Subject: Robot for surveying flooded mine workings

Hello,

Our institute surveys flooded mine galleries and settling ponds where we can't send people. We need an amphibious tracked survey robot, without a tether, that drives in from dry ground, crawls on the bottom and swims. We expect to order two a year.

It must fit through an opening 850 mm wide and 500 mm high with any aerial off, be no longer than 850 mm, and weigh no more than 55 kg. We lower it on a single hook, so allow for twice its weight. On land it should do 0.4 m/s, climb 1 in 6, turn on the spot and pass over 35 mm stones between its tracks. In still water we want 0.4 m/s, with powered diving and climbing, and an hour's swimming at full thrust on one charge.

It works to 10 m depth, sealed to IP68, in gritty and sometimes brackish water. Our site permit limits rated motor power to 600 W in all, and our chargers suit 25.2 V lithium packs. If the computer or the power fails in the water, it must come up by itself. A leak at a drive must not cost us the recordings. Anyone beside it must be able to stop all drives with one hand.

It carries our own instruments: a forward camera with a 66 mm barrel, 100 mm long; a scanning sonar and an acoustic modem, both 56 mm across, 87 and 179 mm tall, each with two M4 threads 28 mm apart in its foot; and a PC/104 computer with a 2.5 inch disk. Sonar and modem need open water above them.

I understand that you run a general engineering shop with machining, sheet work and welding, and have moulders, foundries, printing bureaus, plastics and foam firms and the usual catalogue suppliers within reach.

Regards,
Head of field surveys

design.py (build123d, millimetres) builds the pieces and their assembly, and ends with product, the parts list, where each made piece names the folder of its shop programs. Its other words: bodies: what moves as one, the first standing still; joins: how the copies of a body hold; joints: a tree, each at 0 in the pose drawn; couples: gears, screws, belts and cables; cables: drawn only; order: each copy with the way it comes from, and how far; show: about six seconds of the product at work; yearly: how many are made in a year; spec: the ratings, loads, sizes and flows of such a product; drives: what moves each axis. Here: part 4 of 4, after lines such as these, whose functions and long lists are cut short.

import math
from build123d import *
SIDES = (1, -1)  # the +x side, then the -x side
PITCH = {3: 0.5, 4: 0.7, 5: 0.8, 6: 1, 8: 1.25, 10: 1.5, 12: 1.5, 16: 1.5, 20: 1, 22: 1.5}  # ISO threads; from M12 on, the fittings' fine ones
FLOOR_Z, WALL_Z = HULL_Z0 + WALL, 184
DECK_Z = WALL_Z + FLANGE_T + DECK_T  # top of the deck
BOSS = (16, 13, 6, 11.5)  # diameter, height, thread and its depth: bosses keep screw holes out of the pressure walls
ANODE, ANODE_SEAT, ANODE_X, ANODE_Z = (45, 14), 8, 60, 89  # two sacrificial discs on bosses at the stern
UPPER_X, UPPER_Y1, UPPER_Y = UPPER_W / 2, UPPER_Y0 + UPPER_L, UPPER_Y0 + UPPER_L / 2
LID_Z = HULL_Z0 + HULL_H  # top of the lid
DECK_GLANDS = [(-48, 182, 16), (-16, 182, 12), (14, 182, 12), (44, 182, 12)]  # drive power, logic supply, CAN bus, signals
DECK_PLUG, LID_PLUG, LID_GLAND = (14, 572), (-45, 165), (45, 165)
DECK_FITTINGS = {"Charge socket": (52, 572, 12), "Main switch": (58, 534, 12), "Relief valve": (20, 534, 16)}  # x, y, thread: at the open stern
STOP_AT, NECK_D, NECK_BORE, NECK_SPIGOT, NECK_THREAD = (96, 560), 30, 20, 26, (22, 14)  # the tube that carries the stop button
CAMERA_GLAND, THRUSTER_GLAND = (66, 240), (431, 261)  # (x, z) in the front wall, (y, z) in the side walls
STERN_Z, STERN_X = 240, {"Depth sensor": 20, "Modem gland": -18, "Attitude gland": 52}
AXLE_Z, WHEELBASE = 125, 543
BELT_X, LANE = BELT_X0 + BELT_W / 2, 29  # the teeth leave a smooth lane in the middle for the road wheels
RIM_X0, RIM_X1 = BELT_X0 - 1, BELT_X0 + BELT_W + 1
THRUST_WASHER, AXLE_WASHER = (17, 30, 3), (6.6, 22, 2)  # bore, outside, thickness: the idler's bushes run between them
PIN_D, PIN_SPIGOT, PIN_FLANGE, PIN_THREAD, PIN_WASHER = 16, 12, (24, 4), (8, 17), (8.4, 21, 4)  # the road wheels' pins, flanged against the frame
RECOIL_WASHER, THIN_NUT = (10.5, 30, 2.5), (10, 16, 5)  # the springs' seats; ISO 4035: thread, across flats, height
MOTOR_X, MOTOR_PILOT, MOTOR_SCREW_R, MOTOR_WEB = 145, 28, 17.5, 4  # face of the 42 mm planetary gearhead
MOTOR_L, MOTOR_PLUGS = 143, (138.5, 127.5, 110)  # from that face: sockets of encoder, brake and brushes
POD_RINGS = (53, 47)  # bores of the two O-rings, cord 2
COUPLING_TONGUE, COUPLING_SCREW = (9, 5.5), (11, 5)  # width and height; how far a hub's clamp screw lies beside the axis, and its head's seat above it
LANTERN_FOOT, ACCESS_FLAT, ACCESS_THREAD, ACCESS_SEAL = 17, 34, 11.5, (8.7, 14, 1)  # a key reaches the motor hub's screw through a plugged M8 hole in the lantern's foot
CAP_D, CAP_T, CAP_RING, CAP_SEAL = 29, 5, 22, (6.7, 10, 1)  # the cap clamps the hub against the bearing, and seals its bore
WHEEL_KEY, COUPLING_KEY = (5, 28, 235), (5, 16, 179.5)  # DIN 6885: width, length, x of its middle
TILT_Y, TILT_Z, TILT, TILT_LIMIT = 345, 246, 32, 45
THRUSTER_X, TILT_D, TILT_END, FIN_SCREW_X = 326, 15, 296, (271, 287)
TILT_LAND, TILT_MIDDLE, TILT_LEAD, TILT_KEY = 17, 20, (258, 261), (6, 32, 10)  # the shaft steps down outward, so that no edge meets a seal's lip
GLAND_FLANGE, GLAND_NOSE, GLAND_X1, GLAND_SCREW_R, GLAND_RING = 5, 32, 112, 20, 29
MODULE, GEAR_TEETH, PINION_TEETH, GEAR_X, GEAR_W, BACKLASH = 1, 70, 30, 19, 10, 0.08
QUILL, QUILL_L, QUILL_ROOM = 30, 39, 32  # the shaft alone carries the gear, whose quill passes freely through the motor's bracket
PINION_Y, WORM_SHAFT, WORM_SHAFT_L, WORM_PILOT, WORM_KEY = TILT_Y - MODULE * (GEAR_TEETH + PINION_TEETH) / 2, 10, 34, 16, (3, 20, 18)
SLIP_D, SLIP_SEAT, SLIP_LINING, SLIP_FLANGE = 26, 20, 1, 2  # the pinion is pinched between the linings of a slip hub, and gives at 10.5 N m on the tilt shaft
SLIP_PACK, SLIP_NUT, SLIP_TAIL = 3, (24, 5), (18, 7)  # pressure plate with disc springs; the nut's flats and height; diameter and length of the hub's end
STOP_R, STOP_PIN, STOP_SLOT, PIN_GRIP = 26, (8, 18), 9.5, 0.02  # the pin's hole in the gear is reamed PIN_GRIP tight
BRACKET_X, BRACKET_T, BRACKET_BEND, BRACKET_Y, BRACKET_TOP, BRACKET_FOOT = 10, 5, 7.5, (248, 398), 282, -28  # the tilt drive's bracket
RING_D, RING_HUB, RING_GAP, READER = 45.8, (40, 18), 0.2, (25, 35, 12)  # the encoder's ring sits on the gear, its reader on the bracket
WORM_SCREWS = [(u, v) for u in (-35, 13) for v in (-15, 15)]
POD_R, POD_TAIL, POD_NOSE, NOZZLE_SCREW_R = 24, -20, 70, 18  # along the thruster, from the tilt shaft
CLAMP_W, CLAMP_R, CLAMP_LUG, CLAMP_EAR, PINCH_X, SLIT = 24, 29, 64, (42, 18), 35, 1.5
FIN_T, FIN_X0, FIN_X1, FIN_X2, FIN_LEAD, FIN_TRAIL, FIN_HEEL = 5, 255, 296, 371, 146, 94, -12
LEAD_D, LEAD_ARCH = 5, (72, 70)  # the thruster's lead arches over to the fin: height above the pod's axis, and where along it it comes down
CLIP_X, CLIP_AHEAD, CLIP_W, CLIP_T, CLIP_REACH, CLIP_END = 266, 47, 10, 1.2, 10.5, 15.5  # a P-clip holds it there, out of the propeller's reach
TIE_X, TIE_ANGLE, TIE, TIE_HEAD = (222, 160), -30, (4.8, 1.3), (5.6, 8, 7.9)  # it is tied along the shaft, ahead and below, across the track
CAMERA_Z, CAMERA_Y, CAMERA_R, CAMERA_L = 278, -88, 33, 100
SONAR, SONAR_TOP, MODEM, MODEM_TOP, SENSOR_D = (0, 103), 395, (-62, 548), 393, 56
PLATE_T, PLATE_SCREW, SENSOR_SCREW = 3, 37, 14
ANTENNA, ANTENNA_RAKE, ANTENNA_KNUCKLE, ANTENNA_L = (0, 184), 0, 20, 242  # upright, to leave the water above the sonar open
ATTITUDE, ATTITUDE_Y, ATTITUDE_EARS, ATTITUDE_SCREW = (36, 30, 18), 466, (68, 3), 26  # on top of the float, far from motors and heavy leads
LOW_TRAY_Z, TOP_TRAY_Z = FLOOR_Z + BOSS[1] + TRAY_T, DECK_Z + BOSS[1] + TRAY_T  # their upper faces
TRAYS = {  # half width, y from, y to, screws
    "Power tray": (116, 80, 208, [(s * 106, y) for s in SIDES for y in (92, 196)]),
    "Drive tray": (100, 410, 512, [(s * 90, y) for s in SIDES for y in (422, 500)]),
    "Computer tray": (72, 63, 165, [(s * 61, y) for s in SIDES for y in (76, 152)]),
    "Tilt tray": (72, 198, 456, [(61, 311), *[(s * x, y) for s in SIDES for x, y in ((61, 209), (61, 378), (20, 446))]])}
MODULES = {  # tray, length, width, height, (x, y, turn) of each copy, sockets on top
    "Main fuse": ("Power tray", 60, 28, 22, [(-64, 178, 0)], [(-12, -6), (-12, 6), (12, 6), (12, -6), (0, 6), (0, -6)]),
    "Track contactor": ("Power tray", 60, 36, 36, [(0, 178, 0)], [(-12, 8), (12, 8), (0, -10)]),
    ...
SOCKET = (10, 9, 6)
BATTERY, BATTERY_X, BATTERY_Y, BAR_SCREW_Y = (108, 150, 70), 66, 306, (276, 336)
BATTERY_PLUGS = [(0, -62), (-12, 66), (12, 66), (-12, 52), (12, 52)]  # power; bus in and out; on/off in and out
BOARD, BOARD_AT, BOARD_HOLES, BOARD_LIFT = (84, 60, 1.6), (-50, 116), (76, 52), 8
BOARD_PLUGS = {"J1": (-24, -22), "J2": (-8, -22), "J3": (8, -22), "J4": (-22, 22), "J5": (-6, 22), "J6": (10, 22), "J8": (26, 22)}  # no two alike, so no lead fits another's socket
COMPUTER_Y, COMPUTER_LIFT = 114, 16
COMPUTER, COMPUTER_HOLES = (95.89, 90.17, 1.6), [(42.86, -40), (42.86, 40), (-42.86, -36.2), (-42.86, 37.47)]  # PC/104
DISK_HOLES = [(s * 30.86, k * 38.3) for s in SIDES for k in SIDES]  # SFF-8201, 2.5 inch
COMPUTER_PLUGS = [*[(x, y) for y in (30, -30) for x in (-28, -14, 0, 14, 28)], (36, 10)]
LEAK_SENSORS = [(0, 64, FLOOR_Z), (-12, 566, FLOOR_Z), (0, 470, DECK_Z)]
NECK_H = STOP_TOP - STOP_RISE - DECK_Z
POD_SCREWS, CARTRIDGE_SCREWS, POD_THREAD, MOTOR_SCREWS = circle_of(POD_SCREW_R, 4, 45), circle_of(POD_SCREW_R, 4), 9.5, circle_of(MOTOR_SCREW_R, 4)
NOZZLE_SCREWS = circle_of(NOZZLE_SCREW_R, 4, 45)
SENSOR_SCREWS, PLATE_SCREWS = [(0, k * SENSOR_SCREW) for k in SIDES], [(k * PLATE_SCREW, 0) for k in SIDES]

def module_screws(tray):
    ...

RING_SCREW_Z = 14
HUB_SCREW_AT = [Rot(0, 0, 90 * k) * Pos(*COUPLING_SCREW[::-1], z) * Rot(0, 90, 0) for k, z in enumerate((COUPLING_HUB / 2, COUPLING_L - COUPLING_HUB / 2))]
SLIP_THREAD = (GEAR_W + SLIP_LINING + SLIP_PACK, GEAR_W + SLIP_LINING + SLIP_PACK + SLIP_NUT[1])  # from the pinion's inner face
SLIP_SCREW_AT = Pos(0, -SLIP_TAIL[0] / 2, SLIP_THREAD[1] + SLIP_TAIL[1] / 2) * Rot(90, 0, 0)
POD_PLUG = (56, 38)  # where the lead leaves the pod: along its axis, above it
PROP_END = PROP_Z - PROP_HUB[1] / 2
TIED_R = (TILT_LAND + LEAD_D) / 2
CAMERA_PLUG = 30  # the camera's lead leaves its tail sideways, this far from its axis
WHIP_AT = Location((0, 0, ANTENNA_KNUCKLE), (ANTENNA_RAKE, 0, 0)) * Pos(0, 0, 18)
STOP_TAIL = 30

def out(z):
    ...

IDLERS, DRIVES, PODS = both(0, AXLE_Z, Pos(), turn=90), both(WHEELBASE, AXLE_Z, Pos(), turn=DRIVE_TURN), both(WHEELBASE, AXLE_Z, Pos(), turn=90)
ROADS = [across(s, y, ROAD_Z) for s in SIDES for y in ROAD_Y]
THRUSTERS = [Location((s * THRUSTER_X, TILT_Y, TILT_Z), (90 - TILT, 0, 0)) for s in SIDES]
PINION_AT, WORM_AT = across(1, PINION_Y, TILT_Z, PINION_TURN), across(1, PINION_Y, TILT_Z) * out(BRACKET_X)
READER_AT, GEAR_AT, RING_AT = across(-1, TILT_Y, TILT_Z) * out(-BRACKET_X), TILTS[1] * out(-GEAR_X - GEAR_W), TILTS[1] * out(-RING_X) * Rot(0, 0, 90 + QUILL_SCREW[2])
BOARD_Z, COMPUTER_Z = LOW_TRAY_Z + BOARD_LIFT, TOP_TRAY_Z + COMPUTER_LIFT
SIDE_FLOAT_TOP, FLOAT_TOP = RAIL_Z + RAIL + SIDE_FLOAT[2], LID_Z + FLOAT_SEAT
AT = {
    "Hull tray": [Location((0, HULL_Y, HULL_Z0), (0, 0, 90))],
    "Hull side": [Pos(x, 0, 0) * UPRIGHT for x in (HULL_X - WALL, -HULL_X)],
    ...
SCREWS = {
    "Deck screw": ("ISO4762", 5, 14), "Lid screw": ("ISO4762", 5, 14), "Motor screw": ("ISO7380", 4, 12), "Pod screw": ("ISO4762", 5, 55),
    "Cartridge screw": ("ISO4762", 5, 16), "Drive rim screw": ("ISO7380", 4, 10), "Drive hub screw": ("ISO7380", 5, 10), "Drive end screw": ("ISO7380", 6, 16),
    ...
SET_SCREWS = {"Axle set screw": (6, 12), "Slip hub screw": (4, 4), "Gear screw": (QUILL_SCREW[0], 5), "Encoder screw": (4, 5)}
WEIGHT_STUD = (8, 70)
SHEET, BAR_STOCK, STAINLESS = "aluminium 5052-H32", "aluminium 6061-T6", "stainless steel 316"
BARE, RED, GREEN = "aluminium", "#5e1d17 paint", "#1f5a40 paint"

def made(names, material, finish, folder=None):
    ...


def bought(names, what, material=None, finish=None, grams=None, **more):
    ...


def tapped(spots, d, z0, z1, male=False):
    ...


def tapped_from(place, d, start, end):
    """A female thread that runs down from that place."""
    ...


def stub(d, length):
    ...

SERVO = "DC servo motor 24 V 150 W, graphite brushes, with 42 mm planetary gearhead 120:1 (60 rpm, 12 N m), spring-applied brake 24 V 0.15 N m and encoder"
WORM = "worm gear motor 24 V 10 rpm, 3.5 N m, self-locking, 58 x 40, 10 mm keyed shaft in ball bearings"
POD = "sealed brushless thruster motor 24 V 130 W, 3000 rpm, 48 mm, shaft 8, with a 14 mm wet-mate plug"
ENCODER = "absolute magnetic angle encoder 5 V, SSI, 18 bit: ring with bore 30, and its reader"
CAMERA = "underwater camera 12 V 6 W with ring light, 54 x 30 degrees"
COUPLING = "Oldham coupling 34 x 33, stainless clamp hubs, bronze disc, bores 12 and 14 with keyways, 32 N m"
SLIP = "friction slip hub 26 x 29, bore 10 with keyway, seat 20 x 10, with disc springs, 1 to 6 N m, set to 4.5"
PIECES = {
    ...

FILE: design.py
    **made("Runner", "HDPE", "black plastic"),
    **made("Trim weight", "mild steel S235", "#8a2a28 paint"),
    **made("Dead weight", "mild steel S235", GREEN),
    **made("Tilt gear", "aluminium 7075-T6", BARE),
    **made("Tilt pinion", "brass C360", "brass"),
    **made("Nozzle", "PA12", "#2f66c0 plastic"),
    **made("Right propeller, Left propeller", "PA12", "#1c3470 plastic"),
    **made("Rail", "aluminium 6063-T6", "#8c8c82 anodised"),
    **made("Rail sleeve, Float sleeve, Battery sleeve", "aluminium 6063-T6", BARE),
    **made("Bumper", SHEET, "white paint"),
    **made("Front strut, Rear strut", SHEET, "#2b2d2b anodised"),
    **made("Camera clamp", BAR_STOCK, "#3a2422 anodised"),
    **made("Canopy", "ASA", "#e0ee62 plastic"),
    **made("Top float, Side float", "foam", "#45463e foam"),  # rigid closed-cell PVC foam
    **made("Battery pad", "foam", "black foam"),
    **made("Stop board", "FR4", "green"),
    **{n: {"bought": f"{kind} M{d}x{length}", "material": STAINLESS, "finish": "stainless steel"} for n, (kind, d, length) in SCREWS.items()},
    **{n: {"bought": f"ISO4026 M{d}x{length}", "material": STAINLESS, "finish": "stainless steel"} for n, (d, length) in SET_SCREWS.items()},
    **bought("Spring nut, Lock nut", "ISO4035 M10", STAINLESS, "stainless steel"),
    **bought("Recoil spring", "elastomer spring ISO 10069, 25 x 10.5 x 20, polyurethane 80 Shore A, 7 mm of travel", "rubber", "#4a3430 rubber", 10),
    **bought("Recoil washer", "large washer DIN9021 {} x {} x {}".format(*RECOIL_WASHER), STAINLESS, "stainless steel", 12),
    **bought("Thrust washer", "ISO7089 M16", STAINLESS, "stainless steel"), **bought("Clip washer", "ISO7089 M4", STAINLESS, "stainless steel"),
    **bought("Axle washer", "extra large washer ISO7094 {} x {} x {}".format(*AXLE_WASHER), STAINLESS, "stainless steel", 5.5),
    **bought("Anode", "sacrificial disc anode {} x {}, aluminium-zinc-indium, for M6".format(*ANODE), "aluminium", "#9a9c98 aluminium", 55),
    **bought("Weight stud", "ISO4017 M{}x{}".format(*WEIGHT_STUD), STAINLESS, "stainless steel"),
    **bought("Weight nut", "ISO7040 M8", STAINLESS, "stainless steel"),
    **bought("Propeller nut, Side float nut, Camera clamp nut", "ISO7040 M5", STAINLESS, "stainless steel"),
    **bought("Canopy nut", "ISO10511 M4", STAINLESS, "stainless steel"),
    **bought("Bracket nut", "CLINCH M5"),
    **bought("Propeller washer, Bracket washer", "ISO7089 M5", STAINLESS, "stainless steel"),
    **bought("Top float washer", "large washer DIN9021 6.4 x 18 x 1.6", STAINLESS, "stainless steel", 2.8),
    **bought("Side float washer", "large washer DIN9021 5.3 x 15 x 1.2", STAINLESS, "stainless steel", 1.5),
    **bought("Road pin washer", "thick washer DIN7349 {} x {} x {}".format(*PIN_WASHER), STAINLESS, "stainless steel", 9.2),
    **bought("Stop pin", "ISO2338 {}x{}".format(*STOP_PIN)), **bought("Drive pin", "ISO2338 2x16", STAINLESS, "stainless steel"),
    **{n: {"bought": f"parallel key DIN6885 A {w} x {w} x {length}", "material": STAINLESS, "finish": "stainless steel", "grams": round(w * w * length / 135, 1)}
       for n, (w, length, _) in (("Coupling key", COUPLING_KEY), ("Wheel key", WHEEL_KEY), ("Tilt key", TILT_KEY))},
    **bought("Bore circlip", "internal circlip DIN472 32", "spring steel", "blackened steel", 2.5, flexible=True),
    **bought("Bearing outer ring, Bearing inner ring", "BEARING 6002"),
    **bought("Drive seal", "pressure shaft seal 25 x 35 x 7 with short lip, nbr, stainless spring, for 5 bar", "rubber NBR", "black rubber", 7),
    **bought("Tilt seal", "pressure shaft seal 17 x 28 x 7 with short lip, nbr, stainless spring, for 5 bar", "rubber NBR", "black rubber", 6),
    **bought("Hub V-ring", "V-ring V-35A, nbr", "rubber NBR", "black rubber", 2.5),  # keeps the grit from the seals; the room behind it is packed with grease
    **bought("Cap seal", "bonded seal M6, 6.7 x 10 x 1, stainless with nitrile lip", STAINLESS, "stainless steel", 0.3),
    **bought("Access seal", "bonded seal M8, {} x {} x {}, stainless with nitrile lip".format(*ACCESS_SEAL), STAINLESS, "stainless steel", 0.6),
    **bought("Pod O-ring", f"ORING {POD_RINGS[0]}x2", "rubber NBR"), **bought("Cartridge O-ring", f"ORING {POD_RINGS[1]}x2", "rubber NBR"),
    **bought("Tilt O-ring", f"ORING {GLAND_RING}x2", "rubber NBR"), **bought("Cap O-ring", f"ORING {CAP_RING}x2", "rubber NBR"),
    **bought("Deck seal", "O-ring vulcanised from 3.53 cord, bore 509, nbr", "rubber NBR", "black rubber", 19),
    **bought("Lid seal", "O-ring vulcanised from 3.53 cord, bore 375, nbr", "rubber NBR", "black rubber", 14),
    **bought("Idler bush, Tilt bush", "flanged plain bush 17 x 19 x 16, flange 25, plastic, for use under water", "acetal (POM) with solid lubricant", "dark grey plastic", 1.6),
    **bought("Belt", "timing belt T20, 75 wide, endless, 1600 long, 80 teeth, polyurethane with aramid cords, cleats and a toothless middle lane",
             "rubber", "#f1efe2 rubber", 1340, flexible=True),
    **bought("Servo motor", SERVO, "steel", "black paint", 860, threads=tapped(MOTOR_SCREWS, 4, 0, -10)),
    **bought("Servo shaft", SERVO, "steel", "steel", 40),
    **{name: {"bought": COUPLING, "material": "stainless steel 303", "finish": "stainless steel", "grams": 78, "threads": tapped_from(place, 5, COUPLING_SCREW[1] + SLIT / 2, 16)}
       for name, place in zip(("Coupling motor hub", "Coupling wheel hub"), HUB_SCREW_AT)},
    **bought("Coupling disc", COUPLING, "phosphor bronze", "bronze", 24),
    **bought("Slip hub", SLIP, "steel", "blackened steel", 52,
             threads=tapped([(0, 0)], SLIP_SEAT, *SLIP_THREAD, True) + tapped_from(SLIP_SCREW_AT, 4, 0, (SLIP_TAIL[0] - WORM_SHAFT) / 2)),
    **bought("Slip nut", SLIP, "steel", "blackened steel", 11, threads=tapped([(0, 0)], SLIP_SEAT, *SLIP_THREAD)), **bought("Slip lining", SLIP, "phenolic laminate", "brown plastic", 0.4),
    **bought("Worm motor", WORM, "zinc alloy", "zinc alloy", 390, threads=tapped(WORM_SCREWS, 4, 0, -7)), **bought("Worm shaft", WORM, "steel", "steel", 32),
    **bought("Encoder reader", ENCODER, "zinc die casting", "zinc", 32),
    **bought("Encoder ring", ENCODER, "mild steel S235", "blackened steel", 105,
             threads=[{"male": False, "d": 4, "pitch": PITCH[4], "from": [0, -RING_HUB[0] / 2, RING_SCREW_Z], "to": [0, -QUILL / 2, RING_SCREW_Z]}]),
    **bought("Thruster pod", POD, BAR_STOCK, "black anodised", 430, threads=tapped(NOZZLE_SCREWS, 3, POD_TAIL, POD_TAIL + 8)),
    **bought("Thruster shaft", POD, STAINLESS, "stainless steel", 25, threads=tapped([(0, 0)], 5, PROP_END + 0.5, PROP_END - 10, True)),
    **bought("Camera barrel", CAMERA, BAR_STOCK, "#6b241b anodised", 330), **bought("Camera bezel", CAMERA, BAR_STOCK, BARE, 130),
    **bought("Camera lens", CAMERA, BAR_STOCK, "#70787c anodised", 15), **bought("Camera lamp", CAMERA, "PC", "white plastic", 5),
    **bought("Camera window", CAMERA, "glass", "clear", 26),
    **bought("Sonar", "scanning pencil-beam sonar 12 V 4 W, 56 mm", "acetal (POM)", "black plastic", 330, threads=tapped(SENSOR_SCREWS, 4, 0, 8)),
    **bought("Acoustic modem", "acoustic modem 12 V 8 W, 17.8 kbit/s, 60 degree beam", "acetal (POM)", "white plastic", 700, threads=tapped(SENSOR_SCREWS, 4, 0, 8)),
    **bought("Antenna base", "sealed antenna base M12 x 1.5 with knuckle", STAINLESS, "stainless steel", 35,
             threads=[*stub(12, 12), {"male": False, "d": 5, "pitch": PITCH[5], "from": list(WHIP_AT.position), "to": list((WHIP_AT * out(-10)).position)}]),
    **bought("Antenna whip", "whip antenna, 240 long, stud M5", "PA6-GF30", "#6c7270 plastic", 14, threads=stub(5, 8)),
    **bought("Eye bolt", "stainless lifting eye M8, A2, for 140 kg", "stainless steel 304", "stainless steel", 50, threads=stub(8, 13)),
    **bought("Power gland", "cable gland M16 x 1.5 with O-ring, IP68, 5 bar", STAINLESS, "stainless steel", 25, threads=stub(16, 8)),
    **bought("Gland", "cable gland M12 x 1.5 with O-ring, IP68, 5 bar", STAINLESS, "stainless steel", 15, threads=stub(12, 8)),
    **bought("Test plug", "vacuum test plug M12 x 1.5 with O-ring", STAINLESS, "stainless steel", 18, threads=stub(12, 8)),
    **bought("Stop switch", "sealed emergency stop button M22 x 1.5 with O-ring, 40 mm mushroom, twist release, 1 NC, 30 V 2 A, for 3 bar", "acetal (POM)", "red plastic", 70,
             threads=stub(NECK_THREAD[0], NECK_THREAD[1] - 3)),
    **bought("Relief valve", "pressure relief valve M16 x 1.5 with O-ring, opens outward at 0.2 bar", STAINLESS, "stainless steel", 45, threads=stub(16, 8)),
    **bought("Main switch", "sealed rotary on/off switch M12 x 1.5 with O-ring, 30 V 2 A", BAR_STOCK, "black anodised", 20, threads=stub(12, 16)),
    **bought("Charge socket", "two-pole bulkhead socket M12 x 1.5 with O-ring and sealing cap, 30 V 10 A", STAINLESS, "stainless steel", 30, threads=stub(12, 16)),
    **bought("Depth sensor", "pressure sensor 0 to 3 bar, 5 V, M12 x 1.5 with O-ring", STAINLESS, "stainless steel", 30, threads=stub(12, 16)),
    **bought("Lead clip", "nylon P-clip 5 mm, 10 wide, M4, black", "PA6", "black plastic", 0.6, flexible=True),
    **bought("Cable tie", "cable tie 4.8 x 200, nylon, 220 N", "PA6", "black plastic", 0.8, flexible=True),
    **bought("Canopy cushion", "rubber washer 4.3 x 11 x 2.5, EPDM", "rubber EPDM", "black rubber", 0.4),
    **bought("Battery", "lithium-ion battery 25.2 V 13 Ah, 7S5P, with protection board, thermistor, on/off input and CAN gauge", "PVC", "#2a56a8 plastic", 1750),
    **bought("Main fuse", "fuse block 32 V with blade fuses 30 A, 20 A, 10 A and 5 A", "PA6", "black plastic", 45),
    **bought("Track contactor", "DC contactor 50 A, coil 12 V 3 W, with auxiliary contact", "PA6", "dark grey plastic", 110),
    **bought("Thruster contactor", "two-pole DC contactor 25 A, coil 12 V 2 W, with auxiliary contact", "PA6", "dark grey plastic", 65),
    **bought("Bus block", "distribution block 32 V 60 A with negative bar and two fuses 15 A", "PA6", "grey plastic", 50),
    **bought("Converter", "DC/DC converter 18 to 36 V in, 12 V 4 A and 5 V 5 A out", BAR_STOCK, BARE, 150),
    **bought("Servo amplifier", "DC servo amplifier 24 V, 10 A, 20 A peak, CANopen, with encoder and enable inputs and brake output", BAR_STOCK, "black anodised", 150),
    **bought("Charge diode", "ideal-diode module 40 V 15 A", BAR_STOCK, "black anodised", 20),
    **bought("Thruster controller", "brushless speed controller 24 V 15 A, reversible, with an input for a preset speed", BAR_STOCK, "blue anodised", 45),
    **bought("Tilt driver", "DC motor position controller 24 V 3 A, SSI input, with an input for a preset position", "ABS", "black plastic", 40),
    **bought("Attitude sensor", "attitude and heading sensor 5 V, sealed for 3 bar, with moulded lead", BAR_STOCK, "orange anodised", 50),
    **bought("Radio modem", "radio modem 12 V 2 W", BAR_STOCK, BARE, 60),
    **bought("Computer", "PC/104 single-board computer 5 V 10 W, with CAN port", "FR4", "green", 130),
    **bought("Hard disk", "hard disk 2.5 inch, 5 V", BAR_STOCK, BARE, 100, threads=tapped(DISK_HOLES, 3, 0, 4)),
    **bought("Moisture sensor", "moisture sensor, self-adhesive, 5 V", "FR4", "yellow plastic", 5),
    **{n: {"bought": f"hexagon standoff M3 x {h}, male and female", "material": "brass", "finish": "nickel", "grams": h / 5, "threads": stub(3, 6) + tapped([(0, 0)], 3, h, h - 6)}
       for n, h in (("Board pillar", BOARD_LIFT), ("Computer pillar", COMPUTER_LIFT))},
}


def copies(names, side=None):
    """The copies of those pieces: all of them, or those of one side (0 is +x)."""
    found = []
    for name in names.split(", "):
        every = [f"{name}-{k + 1}" for k in range(len(AT[name]))]
        found += every if side is None else every[side * len(every) // 2:(side + 1) * len(every) // 2]
    return found


def place_of(copy):
    name, _, number = copy.rpartition("-")
    return AT[name][int(number) - 1]


def way_of(place, way):
    return [round(v, 6) + 0 for v in (place * Pos(*way)).position - place.position]


def put(names, travel=40, way=(0, 0, 1), side=None):
    """Steps that bring those copies in along a direction of their own."""
    steps = {}
    for copy in copies(names, side) if isinstance(names, str) else names:
        steps.setdefault((copy.rpartition("-")[0], *way_of(place_of(copy), way)), []).append(copy)
    return [{"put": group, "from": list(key[1:]), "travel": travel} for key, group in steps.items()]


def fit(names, way, travel):
    """One step, along a direction of the robot."""
    return [{"put": names, "from": list(way), "travel": travel}]


def group(name, first, steps, way, travel):
    return [{"group": name, "steps": [{"put": [first]}, *steps]}, *fit(["@" + name], way, travel)]


def joined(names, to, how):
    return [[a, to, how] for a in copies(names)]


def paired(names, others, how):
    return [[a, b, how] for k in (0, 1) for a in copies(names, k) for b in copies(others, k)]


ABOVE, BELOW, AHEAD, INWARD, ON_X = (0, 0, 1), (0, 0, -1), (0, -1, 0), (0, 0, -1), (1, 0, 0)
HANDS = ("right", "left")  # as seen from ahead


def pod_steps(k):
    outboard, inboard, n = (SIDES[k], 0, 0), (-SIDES[k], 0, 0), k + 1
    bearings = list(zip(copies("Bearing outer ring", k), copies("Bearing inner ring", k)))
    shaft = [*fit(list(bearings[0]), inboard, 30), *fit(list(bearings[1]), outboard, 50), *put("Coupling key, Wheel key", 10, ON_X, k)]
    cartridge = [*put("Drive seal", 20, side=k), *group(f"shaft {n}", f"Drive shaft-{n}", shaft, inboard, 80), *put("Bore circlip", 25, INWARD, k),
                 *put("Coupling wheel hub", 30, INWARD, k), *put("Wheel hub screw", side=k),
                 *group(f"hub {n}", f"Drive hub-{n}", put("Hub V-ring", 25, INWARD, k), outboard, 40),
                 *group(f"cap {n}", f"Wheel cap-{n}", put("Cap O-ring", 10, INWARD, k), outboard, 10), *put("Cap seal, Drive end screw", side=k)]
    pod = [*fit(copies("Servo motor, Servo shaft", k), inboard, 45), *put("Motor screw", 55, side=k),
           *group(f"motor hub {n}", f"Coupling motor hub-{n}", put("Motor hub screw", side=k), outboard, 45),  # its screw is tightened through the access hole
           *put("Access seal, Access plug, Coupling disc, Cartridge O-ring", side=k),
           *group(f"cartridge {n}", f"Bearing cartridge-{n}", cartridge, outboard, 30), *put("Cartridge screw", 70, side=k), *put("Pod O-ring", 155, INWARD, k)]
    return [*group(f"pod {n}", f"Motor lantern-{n}", pod, outboard, 155), *put("Pod screw", 120, side=k)]


def track_steps(k):
    outboard, n = (SIDES[k], 0, 0), k + 1
    frame = [*put("Road pin, Road pin washer, Road pin screw", 20, side=k), *put("Weight stud", 95, side=k), *put("Runner, Runner screw", 20, side=k)]
    idler = [*put("Idler bush, Idler disc", 20, side=k), *put("Idler hub screw", side=k), *put("Idler rim", 80, side=k), *put("Idler rim screw", side=k)]
    wheel = [*put("Drive rim", 40, INWARD, k), *put("Drive rim screw", side=k)]
    plates = [step for plate in copies("Dead weight", k) for step in put([plate], 70)]
    return [*group(f"track frame {n}", f"Track frame-{n}", frame, outboard, 110), *put("Trim weight, Weight screw, Frame screw", side=k), *put("Thrust washer", 85, side=k),
            *group(f"idler {n}", f"Idler hub-{n}", idler, outboard, 90), *put("Axle washer, Axle end screw", side=k),
            *put("Road wheel", 95, side=k), *fit([f"Belt-{n}"], outboard, 90),  # the idler's inner disc would not pass the front road wheel
            *group(f"drive wheel {n}", f"Drive disc-{n}", wheel, outboard, 90), *put("Drive hub screw, Guide ring, Guide ring screw", side=k),
            *plates, *put("Weight nut", 60, side=k), *fit([f"Skirt-{n}"], outboard, 20), *put("Skirt screw", side=k)]


def rail_steps(k):
    """The rail comes from ahead, under the tilt shaft and beside its bosses, and is then pushed in over them."""
    steps = put("Rail sleeve, Side float, Side float washer, Side float screw, Side float nut", 80, side=k)
    return [{"group": f"rail {k + 1}", "steps": [{"put": [f"Rail-{k + 1}"]}, *steps]}, {"put": [f"@rail {k + 1}"], "path": [[SIDES[k] * 29, 0, 0], [0, -640, 0]]}]


def thruster_steps(k):
    n, propeller = k + 1, f"{HANDS[k].title()} propeller-1"
    forward, normal = way_of(THRUSTERS[k], ABOVE), way_of(THRUSTERS[k], (0, 1, 0))
    steps = [*fit(copies("Thruster pod, Thruster shaft", k), forward, 80), *put([f"Pinch screw-{n}"]), *put("Nozzle", 60, BELOW, k), *put("Nozzle screw", 50, side=k),
             {"put": [f"Drive pin-{n}"], "path": [[14 * v for v in normal], [-40 * v for v in forward]]},
             *put([propeller], 45, BELOW), *put("Propeller washer, Propeller nut", side=k)]
    return [*group(f"thruster {n}", f"Thruster clamp-{n}", steps, (SIDES[k], 0, 0), 45), *fit([f"Fin-{n}"], normal, 30),
            *put("Fin screw, Lead clip, Clip washer, Clip screw", side=k), *[{"put": [tie], "in_place": "tied"} for tie in copies("Cable tie", k)]]


def tray_steps(name, steps, travel, last=()):
    first = sum(len(module_screws(t)) for t in list(TRAYS)[:list(TRAYS).index(name)]), sum(len(TRAYS[t][3]) for t in list(TRAYS)[:list(TRAYS).index(name)])
    modules = [step for m in MODULES if MODULES[m][0] == name for step in put(m)] + put(copies("Module screw")[first[0]:][:len(module_screws(name))])
    return [*group(name.lower(), f"{name}-1", [*steps, *modules, *last], ABOVE, travel), *put(copies("Tray screw")[first[1]:][:len(TRAYS[name][3])], 15)]


COMPUTER_STEPS = [*put("Hard disk, Disk screw, Computer pillar, Computer"), *put(copies("Board screw")[4:])]
SLIP_STEPS = [*fit(["Slip lining-1"], ON_X, 30), *put("Tilt pinion"), *put(["Slip lining-2"]), *put("Slip nut")]
TILT_DRIVE = [*fit(["Worm motor-1", "Worm shaft-1"], (-1, 0, 0), 40), *put("Worm motor screw", 25), *group("slip hub", "Slip hub-1", SLIP_STEPS, ON_X, 35), *put("Slip hub screw", 25),
              *group("tilt gear", "Tilt gear-1", put("Stop pin", 25), ON_X, 45), *put("Encoder ring", 35), *put("Encoder screw, Encoder reader, Reader screw", 25)]
TILT_STEPS = [*group("tilt drive", "Tilt bracket-1", TILT_DRIVE, ABOVE, 30), *put("Bracket washer, Bracket screw", 70)]
AXLE_STEPS = [*fit(["Axle block-1"], ON_X, 140), *fit(["Axle block-2"], (-1, 0, 0), 140), *put("Axle set screw, Tension screw, Recoil spring, Recoil washer, Spring nut, Lock nut", 60)]
DECK_STEPS = [*put("Deck boss, Stop neck"), *fit(copies("Upper side"), ABOVE, 20), *fit(["Upper front-1", "Upper rear-1"], ABOVE, 90), *put("Tilt pad, Upper flange"),
              *put(["Power gland-1", *copies("Gland")[:3], "Test plug-1", "Moisture sensor-3"], 100), *put(copies("Gland")[4:], 20),
              *put("Main switch, Charge socket, Relief valve, Stop switch, Depth sensor")]
ORDER = [
    {"put": ["Hull tray-1"]}, *put("Floor boss, Stud boss, Anode boss", 150), *fit(["Hull side-1"], ON_X, 20), *fit(["Hull side-2"], (-1, 0, 0), 20),
    *fit(copies("Hull rib"), ABOVE, 150), *put("Frame boss, Pod pad, Hull flange"),
    *put(copies("Moisture sensor")[:2], 150), *pod_steps(0), *pod_steps(1),
    *put("Battery cradle, Cradle screw, Battery, Battery sleeve, Battery pad, Battery clamp, Battery screw", 160),
    *tray_steps("Power tray", [*put("Board pillar, Stop board"), *put(copies("Board screw")[:4])], 150), *tray_steps("Drive tray", [], 150),
    *group("front axle", "Idler axle-1", AXLE_STEPS, AHEAD, 40), *put("Anode, Anode screw"),  # the four screws are turned in by turns, and locked when the belts are tight
    *track_steps(0), *track_steps(1),
    *put("Deck seal"), *group("deck", "Deck-1", DECK_STEPS, ABOVE, 40), *put("Deck screw"),
    *tray_steps("Computer tray", COMPUTER_STEPS, 90), *tray_steps("Tilt tray", put("Bracket nut"), 90, TILT_STEPS),
    *group("tilt shaft", "Tilt shaft-1", put("Tilt key", 10, ON_X), ON_X, 620),
    *[step for k in (0, 1) for step in group(f"tilt cartridge {k + 1}", f"Tilt cartridge-{k + 1}", [*put("Tilt bush, Tilt seal", side=k), *put("Tilt O-ring", 20, INWARD, k)], (SIDES[k], 0, 0), 230)],
    *put("Tilt cartridge screw, Gear screw", 30), *rail_steps(0), *rail_steps(1), *put("Rail screw", 80),
    *put("Lid seal"), *group("lid", "Lid-1", [*put("Lid boss, Lifting post"), *put(["Gland-4", "Test plug-2", "Antenna base-1"], 20)], ABOVE, 40), *put("Lid screw"),
    *[step for k, head in enumerate(("Sonar-1", "Acoustic modem-1")) for step in group(head[:-2].lower(), f"Sensor plate-{k + 1}", [*put([head]), *put("Sensor screw", side=k)], ABOVE, 30)],
    *put("Sensor plate screw", 15),
    *group("bumper", "Bumper-1", [*fit(["Camera clamp-1"], ABOVE, 20), *put("Camera clamp screw"), *put("Camera clamp nut", 14)], AHEAD, 110),
    *put("Bumper screw, Front strut, Rear strut, Strut screw"),
    *fit(copies("Camera barrel, Camera bezel, Camera lens, Camera lamp, Camera window"), AHEAD, 60), *put(["Pinch screw-3"]),
    *thruster_steps(0), *thruster_steps(1),
    *put("Top float, Float sleeve, Top float washer, Attitude sensor, Top float screw", 110),
    *put("Canopy cushion", side=0), *put("Canopy", 150), *put("Canopy cushion", side=1), *put("Canopy screw, Eye bolt"), *put("Canopy nut", 7), *put("Antenna whip", 80),
]


# Supply. Two batteries in parallel, 25.2 V, each with its own protection, feed the fuse block (4 mm2 leads).
#   Track rail, 25.2 V, 19 A peak: 30 A fuse > track contactor > bus block.
#     Track motors, 9 A peak each: 15 A fuse > servo amplifier (2 x 1.5 mm2); motor, encoder and brake leads from each amplifier.
#     Track brakes, 0.25 A each: the amplifier's brake output lifts them; their springs close them when the track rail is down.
#   Thruster rail, 25.2 V, 14.5 A peak: 20 A fuse > thruster contactor > one 2 x 2.5 mm2 cable through the deck.
#     Thrusters, 6 A each, and tilt motor, 2.5 A stalled: two thruster controllers and the tilt driver; three phases to each pod;
#     the tilt encoder goes to the tilt driver.
#   Logic rails, 12 V 4 A and 5 V 5 A: 5 A fuse > converter, ahead of the contactors. They feed the stop board and the
#     computer, whose cables carry supply and data to disk, camera, sonar, both modems, attitude, depth and upper moisture sensor.
#   Commands: a CAN bus runs from the computer through the deck to both batteries (volts, charge, cell temperature) and on to both
#     servo amplifiers (speed and direction out, encoder counts back). A serial line runs to the tilt driver and the thruster controllers.
#   On and off: the main switch works the discharge switches in both batteries, so that all rails are dead.
#   Charge: socket > diode > 10 A fuse > batteries. The diode keeps the socket's pins dead, each pack's protection ends the charge
#     by its thermistor, and the relief valve vents the shut hull.
#   Stop: the stop board feeds both contactors' coils, 12 V 0.25 A and 0.17 A, through the stop button, which cuts all five drives.
#     The brakes then hold the tracks, and the worm the tilt. Each contactor holds itself in by its auxiliary contact, so it stays
#     out until the operator sends a restart.
#   Leak or lost heartbeat: the board drops the track contactor and the amplifiers' enable alone; the thruster rail stays live.
#     While the depth sensor reads over 0.3 m it raises ASCEND, a wire of its own to tilt driver and thruster controllers, which
#     then tilt the pods nose down and run them astern: the robot climbs without the computer, even with its bottom ballast.
#     Trimmed to swim it is lighter than the water, and comes up with no power at all.
# Leads that cross the deck or the lid have 300 mm of service loop, and are drawn without it
def socket(name, number, copy=0):
    _, _, _, high, _, plugs = MODULES[name]
    return (AT[name][copy] * Pos(*plugs[number], high + SOCKET[2])).position


def bends(d, corners):
    """Points and directions along straight runs, each corner rounded to four diameters or what its runs allow."""
    corners = [Vector(*c) for c in corners]
    runs = [b - a for a, b in zip(corners, corners[1:])]
    room = [run.length / (1 if k in (0, len(runs) - 1) else 2) - 0.3 for k, run in enumerate(runs)]
    points = [(corners[0], runs[0])]
    for k, (a, b) in enumerate(zip(runs, runs[1:])):
        cut = min(4 * d * math.tan(math.radians(a.get_angle(b)) / 2), room[k], room[k + 1])
        points += [(corners[k + 1] - a.normalized() * cut, a), (corners[k + 1] + b.normalized() * cut, b)]
    return [["hull", [round(v, 2) for v in p], [round(v, 4) for v in way.normalized()]] for p, way in [*points, (corners[-1], runs[-1])]]


def cable(d, *corners, colour="black"):
    return {"d": d, "finish": f"{colour} rubber", "through": bends(d, corners)}


def over(a, z, b, *via):
    """Corners of a run that leaves a upright, crosses at the height z and meets b upright."""
    a, b = tuple(a), tuple(b)
    return [a, (*a[:2], z), *[(*p, z) for p in via], (*b[:2], z), b]


def jumper(d, a, z, b, *via, colour="black"):
    return cable(d, *over(a, z, b, *via), colour=colour)


def through_deck(d, a, low, gland, high, b, *via):
    x, y, _ = DECK_GLANDS[gland]
    return cable(d, *over(a, low, (x, y, DECK_Z))[:-1], *over((x, y, DECK_Z), high, b, *via)[1:])


def thruster_cable(k):
    """A short arch from the pod to the clip on the fin, tied along the shaft, then one slack turn over it, inboard of the track, to the gland."""
    s, (gy, gz), end = SIDES[k], THRUSTER_GLAND, socket("Thruster controller", 2, k)
    lying, (top, foot) = CLAMP_W / 2 + FIN_T + CLIP_T + LEAD_D / 2, LEAD_ARCH
    tied = TIED_R * math.sin(math.radians(TIE_ANGLE)), TIED_R * math.cos(math.radians(TIE_ANGLE))
    held = [((THRUSTER_X, *POD_PLUG[::-1]), (0, 1, 0)), (((THRUSTER_X + CLIP_X) / 2, top, (POD_PLUG[0] + foot) / 2), (-1, 0, 0.25)), ((CLIP_X, 39, foot), (0, -1, 0)),
            *[((CLIP_X, lying, CLIP_AHEAD + u * CLIP_W / 2), (0, 0, -1)) for u in SIDES], ((246, 13, 15), (-1, -1.3, -0.3)),
            *[((x, *tied), (-1, 0, 0)) for x in TIE_X], ((131, 14, 10), (-0.65, 0.9, -0.5))]  # from the centre plane, above the pod's axis, along it
    tilting = [["tilt", [round(v, 2) for v in (THRUSTERS[k] * Pos(s * (x - THRUSTER_X), up, ahead)).position], way_of(THRUSTERS[k], Vector(s * u, v, w).normalized())]
               for (x, up, ahead), (u, v, w) in held]
    slack = [["hull", [s * 135, TILT_Y + 54, TILT_Z + 31], way_of(Location(), Vector(s * 0.4, 1, -0.35).normalized())]]
    return {"d": LEAD_D, "finish": "black rubber", "through": tilting + slack + bends(LEAD_D, [(s * 116, gy, gz), (end.X, gy, gz), end])}


CARD = [(x, COMPUTER_Y + y, COMPUTER_Z + 1.6 + SOCKET[2]) for x, y in COMPUTER_PLUGS]
STOP = {name: (BOARD_AT[0] + u, BOARD_AT[1] + v, BOARD_Z + BOARD[2]) for name, (u, v) in BOARD_PLUGS.items()}
CELLS, BUS_IN, BUS_OUT, ON_IN, ON_OUT = [[(s * BATTERY_X + u, BATTERY_Y + v, FLOOR_Z + BATTERY[2] + SOCKET[2]) for s in SIDES] for u, v in BATTERY_PLUGS]
WET = [(x + 12, y, z + 3 + SOCKET[2]) for x, y, z in LEAK_SENSORS]
INLET = {name: Vector(x, y, DECK_Z - 16) for name, (x, y, _) in DECK_FITTINGS.items()}
SONAR_Z, MODEM_Z, PLUG_OUT = LID_Z + BOSS[1] + PLATE_T + 28, DECK_Z + BOSS[1] + PLATE_T + 28, SENSOR_D / 2 + 8
CABLES = [
    *[jumper(4.5, (x - 2.4, y, z), 150, socket("Main fuse", k), colour="red") for k, (x, y, z) in enumerate(CELLS)],
    *[jumper(4.5, (x + 2.4, y, z), 158, socket("Bus block", 1 + 3 * k)) for k, (x, y, z) in enumerate(CELLS)],
    jumper(4.5, socket("Main fuse", 2), 128, socket("Track contactor", 0), colour="red"),
    jumper(4.5, socket("Track contactor", 1), 128, socket("Bus block", 0), colour="red"),
    jumper(4, socket("Main fuse", 5), 118, socket("Thruster contactor", 0), (-20, 156), colour="red"),
    jumper(4, socket("Bus block", 3), 116, socket("Thruster contactor", 1)),
    jumper(3, socket("Main fuse", 3), 122, socket("Converter", 0) - Vector(2, 0, 0), colour="red"),
    jumper(3, socket("Bus block", 5) - Vector(2, 0, 0), 110, socket("Converter", 0) + Vector(2, 0, 0), (94, 147)),
    jumper(3, INLET["Charge socket"] + Vector(0, 2, 0), 160, socket("Charge diode", 0), (0, 574), colour="red"),
    jumper(3, socket("Charge diode", 1), 136, socket("Main fuse", 4), (0, 400), (-46, 300), (-46, 225), colour="red"),
    jumper(3, INLET["Charge socket"] - Vector(0, 2, 0), 164, socket("Bus block", 5) + Vector(2, 0, 0), (94, 520), (98, 220)),
    jumper(3, INLET["Main switch"], 156, ON_OUT[0], (90, 500), (90, 385)),
    jumper(3, ON_IN[0], 142, ON_OUT[1]),
    *[jumper(6, socket("Bus block", 2), 168 + 8 * k, socket("Servo amplifier", 0, k)) for k in (0, 1)],
    *[jumper(d, socket("Servo amplifier", 2 + s * (j - 1), k), 174, (PODS[k] * Pos(24, 0, MOTOR_X - x)).position)
      for k, s in enumerate(SIDES) for j, (d, x) in enumerate(zip((4, 3, 5), MOTOR_PLUGS))],
    through_deck(4, BUS_IN[1], 164, 2, 250, CARD[10], (21, 160), (21, 124)),

    jumper(4, BUS_OUT[1], 150, BUS_IN[0]),
    jumper(4, BUS_OUT[0], 148, socket("Servo amplifier", 7, 0)),
    jumper(4, socket("Servo amplifier", 6, 0), 112, socket("Servo amplifier", 7, 1)),
    through_deck(7, socket("Thruster contactor", 3), 142, 0, 264, socket("Thruster controller", 0, 1)),
    through_deck(4, socket("Converter", 2), 169, 1, 258, CARD[2]),
    jumper(4, socket("Converter", 1), 115, STOP["J1"], (-40, 112)),
    jumper(4, STOP["J6"], 130, socket("Track contactor", 2)),
    jumper(4, STOP["J8"], 134, socket("Thruster contactor", 2)),
    jumper(2.5, STOP["J3"], 96, WET[0]),
    jumper(2.5, STOP["J3"], 154, WET[1], (0, 150), (0, 230), (10, 400), (10, 490), (0, 520)),
    through_deck(5, STOP["J4"], 162, 3, 262, CARD[4]),
    jumper(2.5, CARD[4], 268, socket("Tilt driver", 5)),  # ASCEND and DEPTH are looped on from that cable's plug
    jumper(2.5, CARD[4], 254, CARD[7]),
    jumper(3, STOP["J5"], 140, socket("Servo amplifier", 4, 1), (-98, 160), (-98, 420)),
    jumper(3, socket("Servo amplifier", 5, 1), 108, socket("Servo amplifier", 4, 0)),
    jumper(3.5, (*STOP_AT, DECK_Z + NECK_H - STOP_TAIL), 174, STOP["J2"], (110, 510), (110, 94)),
    jumper(5, socket("Thruster controller", 0, 1), 258, socket("Thruster controller", 0, 0)),
    jumper(5, socket("Thruster controller", 0, 1), 271, socket("Tilt driver", 3)),
    jumper(3, CARD[0], 254, socket("Tilt driver", 0)),
    jumper(3, socket("Tilt driver", 2), 259, socket("Thruster controller", 1, 1)),
    jumper(3, socket("Thruster controller", 1, 1), 250, socket("Thruster controller", 1, 0), (8, 424)),
    jumper(3, socket("Tilt driver", 1), 275.5, (WORM_AT * Pos(-84, 21, -16.5)).position),
    cable(4, (READER_AT * Pos(RING_D / 2 + RING_GAP + READER[0], 0, READER[2] / 2)).position, (BRACKET_X - READER[2] / 2, 416, TILT_Z), (-30, 416, 270),
          *over(socket("Tilt driver", 4), 270, (0, 0, 0))[1::-1]),
    cable(4, (0, ATTITUDE_Y + ATTITUDE[1] / 2 + 8, FLOAT_TOP + ATTITUDE[2] / 2), (0, 532, FLOAT_TOP + ATTITUDE[2] / 2), (STERN_X["Attitude gland"], 532, STERN_Z),
          *over((STERN_X["Attitude gland"], 462, STERN_Z), 275, CARD[1], (64, 400), (64, 220))),
    jumper(3, CARD[3], 254, socket("Radio modem", 0)),
    jumper(3, socket("Radio modem", 1), 266, (*ANTENNA, LID_Z - 12), (34, 200)),
    cable(1, (0, COMPUTER_Y + 50, TOP_TRAY_Z + 5), (0, COMPUTER_Y + 55, TOP_TRAY_Z + 5), (0, COMPUTER_Y + 55, COMPUTER_Z + 0.8), (0, COMPUTER_Y + COMPUTER[1] / 2, COMPUTER_Z + 0.8), colour="grey"),
    cable(5, (CAMERA_PLUG, CAMERA_Y + CAMERA_L - 6, CAMERA_Z), (CAMERA_GLAND[0], CAMERA_Y + CAMERA_L - 6, CAMERA_Z), (CAMERA_GLAND[0], CAMERA_Y + CAMERA_L - 6, CAMERA_GLAND[1]),
          *over((CAMERA_GLAND[0], 112, CAMERA_GLAND[1]), 280, CARD[9])),
    cable(5, (0, SONAR[1] + PLUG_OUT, SONAR_Z), (0, LID_GLAND[1], SONAR_Z), (*LID_GLAND, SONAR_Z), *over((*LID_GLAND, LID_Z), 262, CARD[8])[1:]),
    cable(5, (MODEM[0], MODEM[1] + PLUG_OUT, MODEM_Z), (MODEM[0], 604, MODEM_Z), (STERN_X["Modem gland"], 604, STERN_Z), *over((STERN_X["Modem gland"], 456, STERN_Z), 280, CARD[5], (-28, 380))),
    cable(3, (STERN_X["Depth sensor"], UPPER_Y1 - 16, STERN_Z), *over((STERN_X["Depth sensor"], 456, STERN_Z), 282, CARD[7], (50, 400), (50, 290), (16, 130))),
    jumper(2.5, WET[2], 283, CARD[6], (-20, 410)),
    *[thruster_cable(k) for k in (0, 1)],
]

X_AXIS = [1, 0, 0]
ROAD_NAMES = [f"{hand} {which} road wheel" for hand in HANDS for which in ("front", "middle", "rear")]
TURNS_WITH_WHEEL = ("Drive shaft, Servo shaft, Coupling motor hub, Coupling wheel hub, Coupling disc, Motor hub screw, Wheel hub screw, Coupling key, Wheel key, Bearing inner ring, "
                    "Drive hub, Hub V-ring, Drive disc, Drive rim, Drive rim screw, Drive hub screw, Wheel cap, Cap O-ring, Cap seal, Drive end screw")
TURNS_WITH_IDLER = "Idler hub, Idler bush, Idler disc, Idler rim, Idler rim screw, Idler hub screw, Guide ring, Guide ring screw"
TILTS_WITH_SHAFT = ("Tilt shaft, Tilt key, Tilt gear, Gear screw, Stop pin, Encoder ring, Encoder screw, Thruster clamp, Fin, Fin screw, Thruster pod, Nozzle, Nozzle screw, "
                    "Lead clip, Clip washer, Clip screw, Cable tie")


def hinge(name, at, axis=X_AXIS, parent="hull", **more):
    return {"name": name, "type": "hinge", "on": parent, "moves": name, "at": list(at), "axis": axis, **more}


product = {
    "name": "Amphibious tracked survey robot",
    "yearly": 2,
    "pieces": PIECES,
    "bodies": {
        "hull": ["Hull tray-1"],
        **{f"{hand} track": copies(TURNS_WITH_WHEEL, k) for k, hand in enumerate(HANDS)},
        **{f"{hand} idler": copies(TURNS_WITH_IDLER, k) for k, hand in enumerate(HANDS)},
        **{name: [copy] for name, copy in zip(ROAD_NAMES, copies("Road wheel"))},
        "tilt": copies(TILTS_WITH_SHAFT) + copies("Pinch screw")[:2],
        "tilt pinion": copies("Tilt pinion, Slip hub, Slip lining, Slip nut, Slip hub screw, Worm shaft"),
        **{f"{hand} propeller": [f"{hand.title()} propeller-1", *copies("Thruster shaft, Drive pin, Propeller washer, Propeller nut", k)] for k, hand in enumerate(HANDS)},
    },
    "joins": [
        # TIG welds, watertight round both compartments
        *joined("Hull side, Hull rib, Hull flange, Floor boss, Stud boss, Anode boss", "Hull tray-1", "weld"), *paired("Frame boss, Pod pad", "Hull side", "weld"),
        *[[a, b, "weld"] for a in copies("Hull rib, Hull flange") for b in copies("Hull side")],
        *paired("Tilt pad", "Upper side", "weld"), *joined("Deck boss, Stop neck, Upper side, Upper front, Upper rear", "Deck-1", "weld"),
        *joined("Upper side, Upper front, Upper rear", "Upper flange-1", "weld"),
        *[[a, b, "weld"] for a in copies("Upper front, Upper rear") for b in copies("Upper side")], *joined("Lid boss, Lifting post", "Lid-1", "weld"),
        # seals and bushes grip by their makers' oversize, and are drawn at the size of their bores
        *paired("Drive seal", "Bearing cartridge", "press"), *paired("Tilt seal, Tilt bush", "Tilt cartridge", "press"), *paired("Idler bush", "Idler hub", "press"),
        *paired("Bearing inner ring", "Drive shaft", "press"), *paired("Bore circlip", "Bearing cartridge", "snap"), *paired("Hub V-ring", "Drive hub", "press"),
        ["Stop pin-1", "Tilt gear-1", "press"], *joined("Bracket nut", "Tilt tray-1", "press"),
        *paired("Thruster pod", "Thruster clamp", "clamp"), ["Camera barrel-1", "Camera clamp-1", "clamp"],
        *paired("Coupling motor hub", "Servo shaft", "clamp"), *paired("Coupling wheel hub", "Drive shaft", "clamp"), *joined("Cable tie", "Tilt shaft-1", "tie"),
        ["Moisture sensor-1", "Hull tray-1", "glue"], ["Moisture sensor-2", "Hull tray-1", "glue"], ["Moisture sensor-3", "Deck-1", "glue"],
    ],
    "joints": [
        *[hinge(f"{hand} track", (s * RIM_X1, WHEELBASE, AXLE_Z)) for hand, s in zip(HANDS, SIDES)],
        *[hinge(f"{hand} idler", (s * RIM_X0, 0, AXLE_Z)) for hand, s in zip(HANDS, SIDES)],
        *[hinge(name, (place * out(BELT_X)).position) for name, place in zip(ROAD_NAMES, ROADS)],
        hinge("tilt", (0, TILT_Y, TILT_Z), range=[TILT - TILT_LIMIT, TILT + TILT_LIMIT]),
        hinge("tilt pinion", (GEAR_X, PINION_Y, TILT_Z)),
        *[hinge(f"{hand} propeller", place.position, way_of(place, ABOVE), "tilt") for hand, place in zip(HANDS, THRUSTERS)],
    ],
    "couples": [
        *[{"follows": f"{hand} idler", "drive": f"{hand} track", "between": [f"Idler rim-{k + 1}", f"Drive rim-{k + 1}"], "belt": f"Belt-{k + 1}"} for k, hand in enumerate(HANDS)],
        *[{"follows": name, "drive": f"{HANDS[k // 3]} track", "between": [f"Road wheel-{k + 1}", f"Drive rim-{k // 3 + 1}"], "belt": f"Belt-{k // 3 + 1}"} for k, name in enumerate(ROAD_NAMES)],
        {"follows": "tilt pinion", "drive": "tilt", "ratio": -GEAR_TEETH / PINION_TEETH, "between": ["Tilt pinion-1", "Tilt gear-1"]},
    ],
    "drives": [
        *[{"joint": f"{hand} track", "by": [f"Servo motor-{k + 1}", f"Servo shaft-{k + 1}"], "rated": 12, "peak": 18, "speed": 360, "brake": True} for k, hand in enumerate(HANDS)],
        {"joint": "tilt", "by": ["Worm motor-1", "Worm shaft-1"], "rated": 7, "peak": 10, "speed": 25, "brake": True},
        *[{"joint": f"{hand} propeller", "by": [f"Thruster pod-{k + 1}", f"Thruster shaft-{k + 1}"], "rated": 0.35, "peak": 0.5, "speed": 18000} for k, hand in enumerate(HANDS)],
    ],
    "cables": CABLES,
    "order": ORDER,  # each weldment is machined, then anodised or painted, before anything is screwed to it; deck and lid get their fittings and leads before they are shut
    "show": [
        {"move": {"right track": 300, "left track": 300}, "seconds": 1.5},
        {"move": {"right track": 480, "left track": 120, "tilt": TILT}, "seconds": 1.5},
        {"move": {"right propeller": 1080, "left propeller": -1080, "tilt": TILT + TILT_LIMIT - 5}, "seconds": 2},
        {"move": {"right propeller": 2160, "left propeller": -2160, "tilt": 0}, "seconds": 2.5},
    ],
    "spec": {"grams": 41500, "volts": 25.2, "watts": 600, "ip": 68,
             "loads": [{"on": "Eye bolt-1", "newtons": 950, "way": [0, 0.39, 0.92]},  # a hoist at 2 g, hanging 23 degrees nose down
                       *[{"joint": f"{hand} track", "newton_metres": 18} for hand in HANDS]]},
}
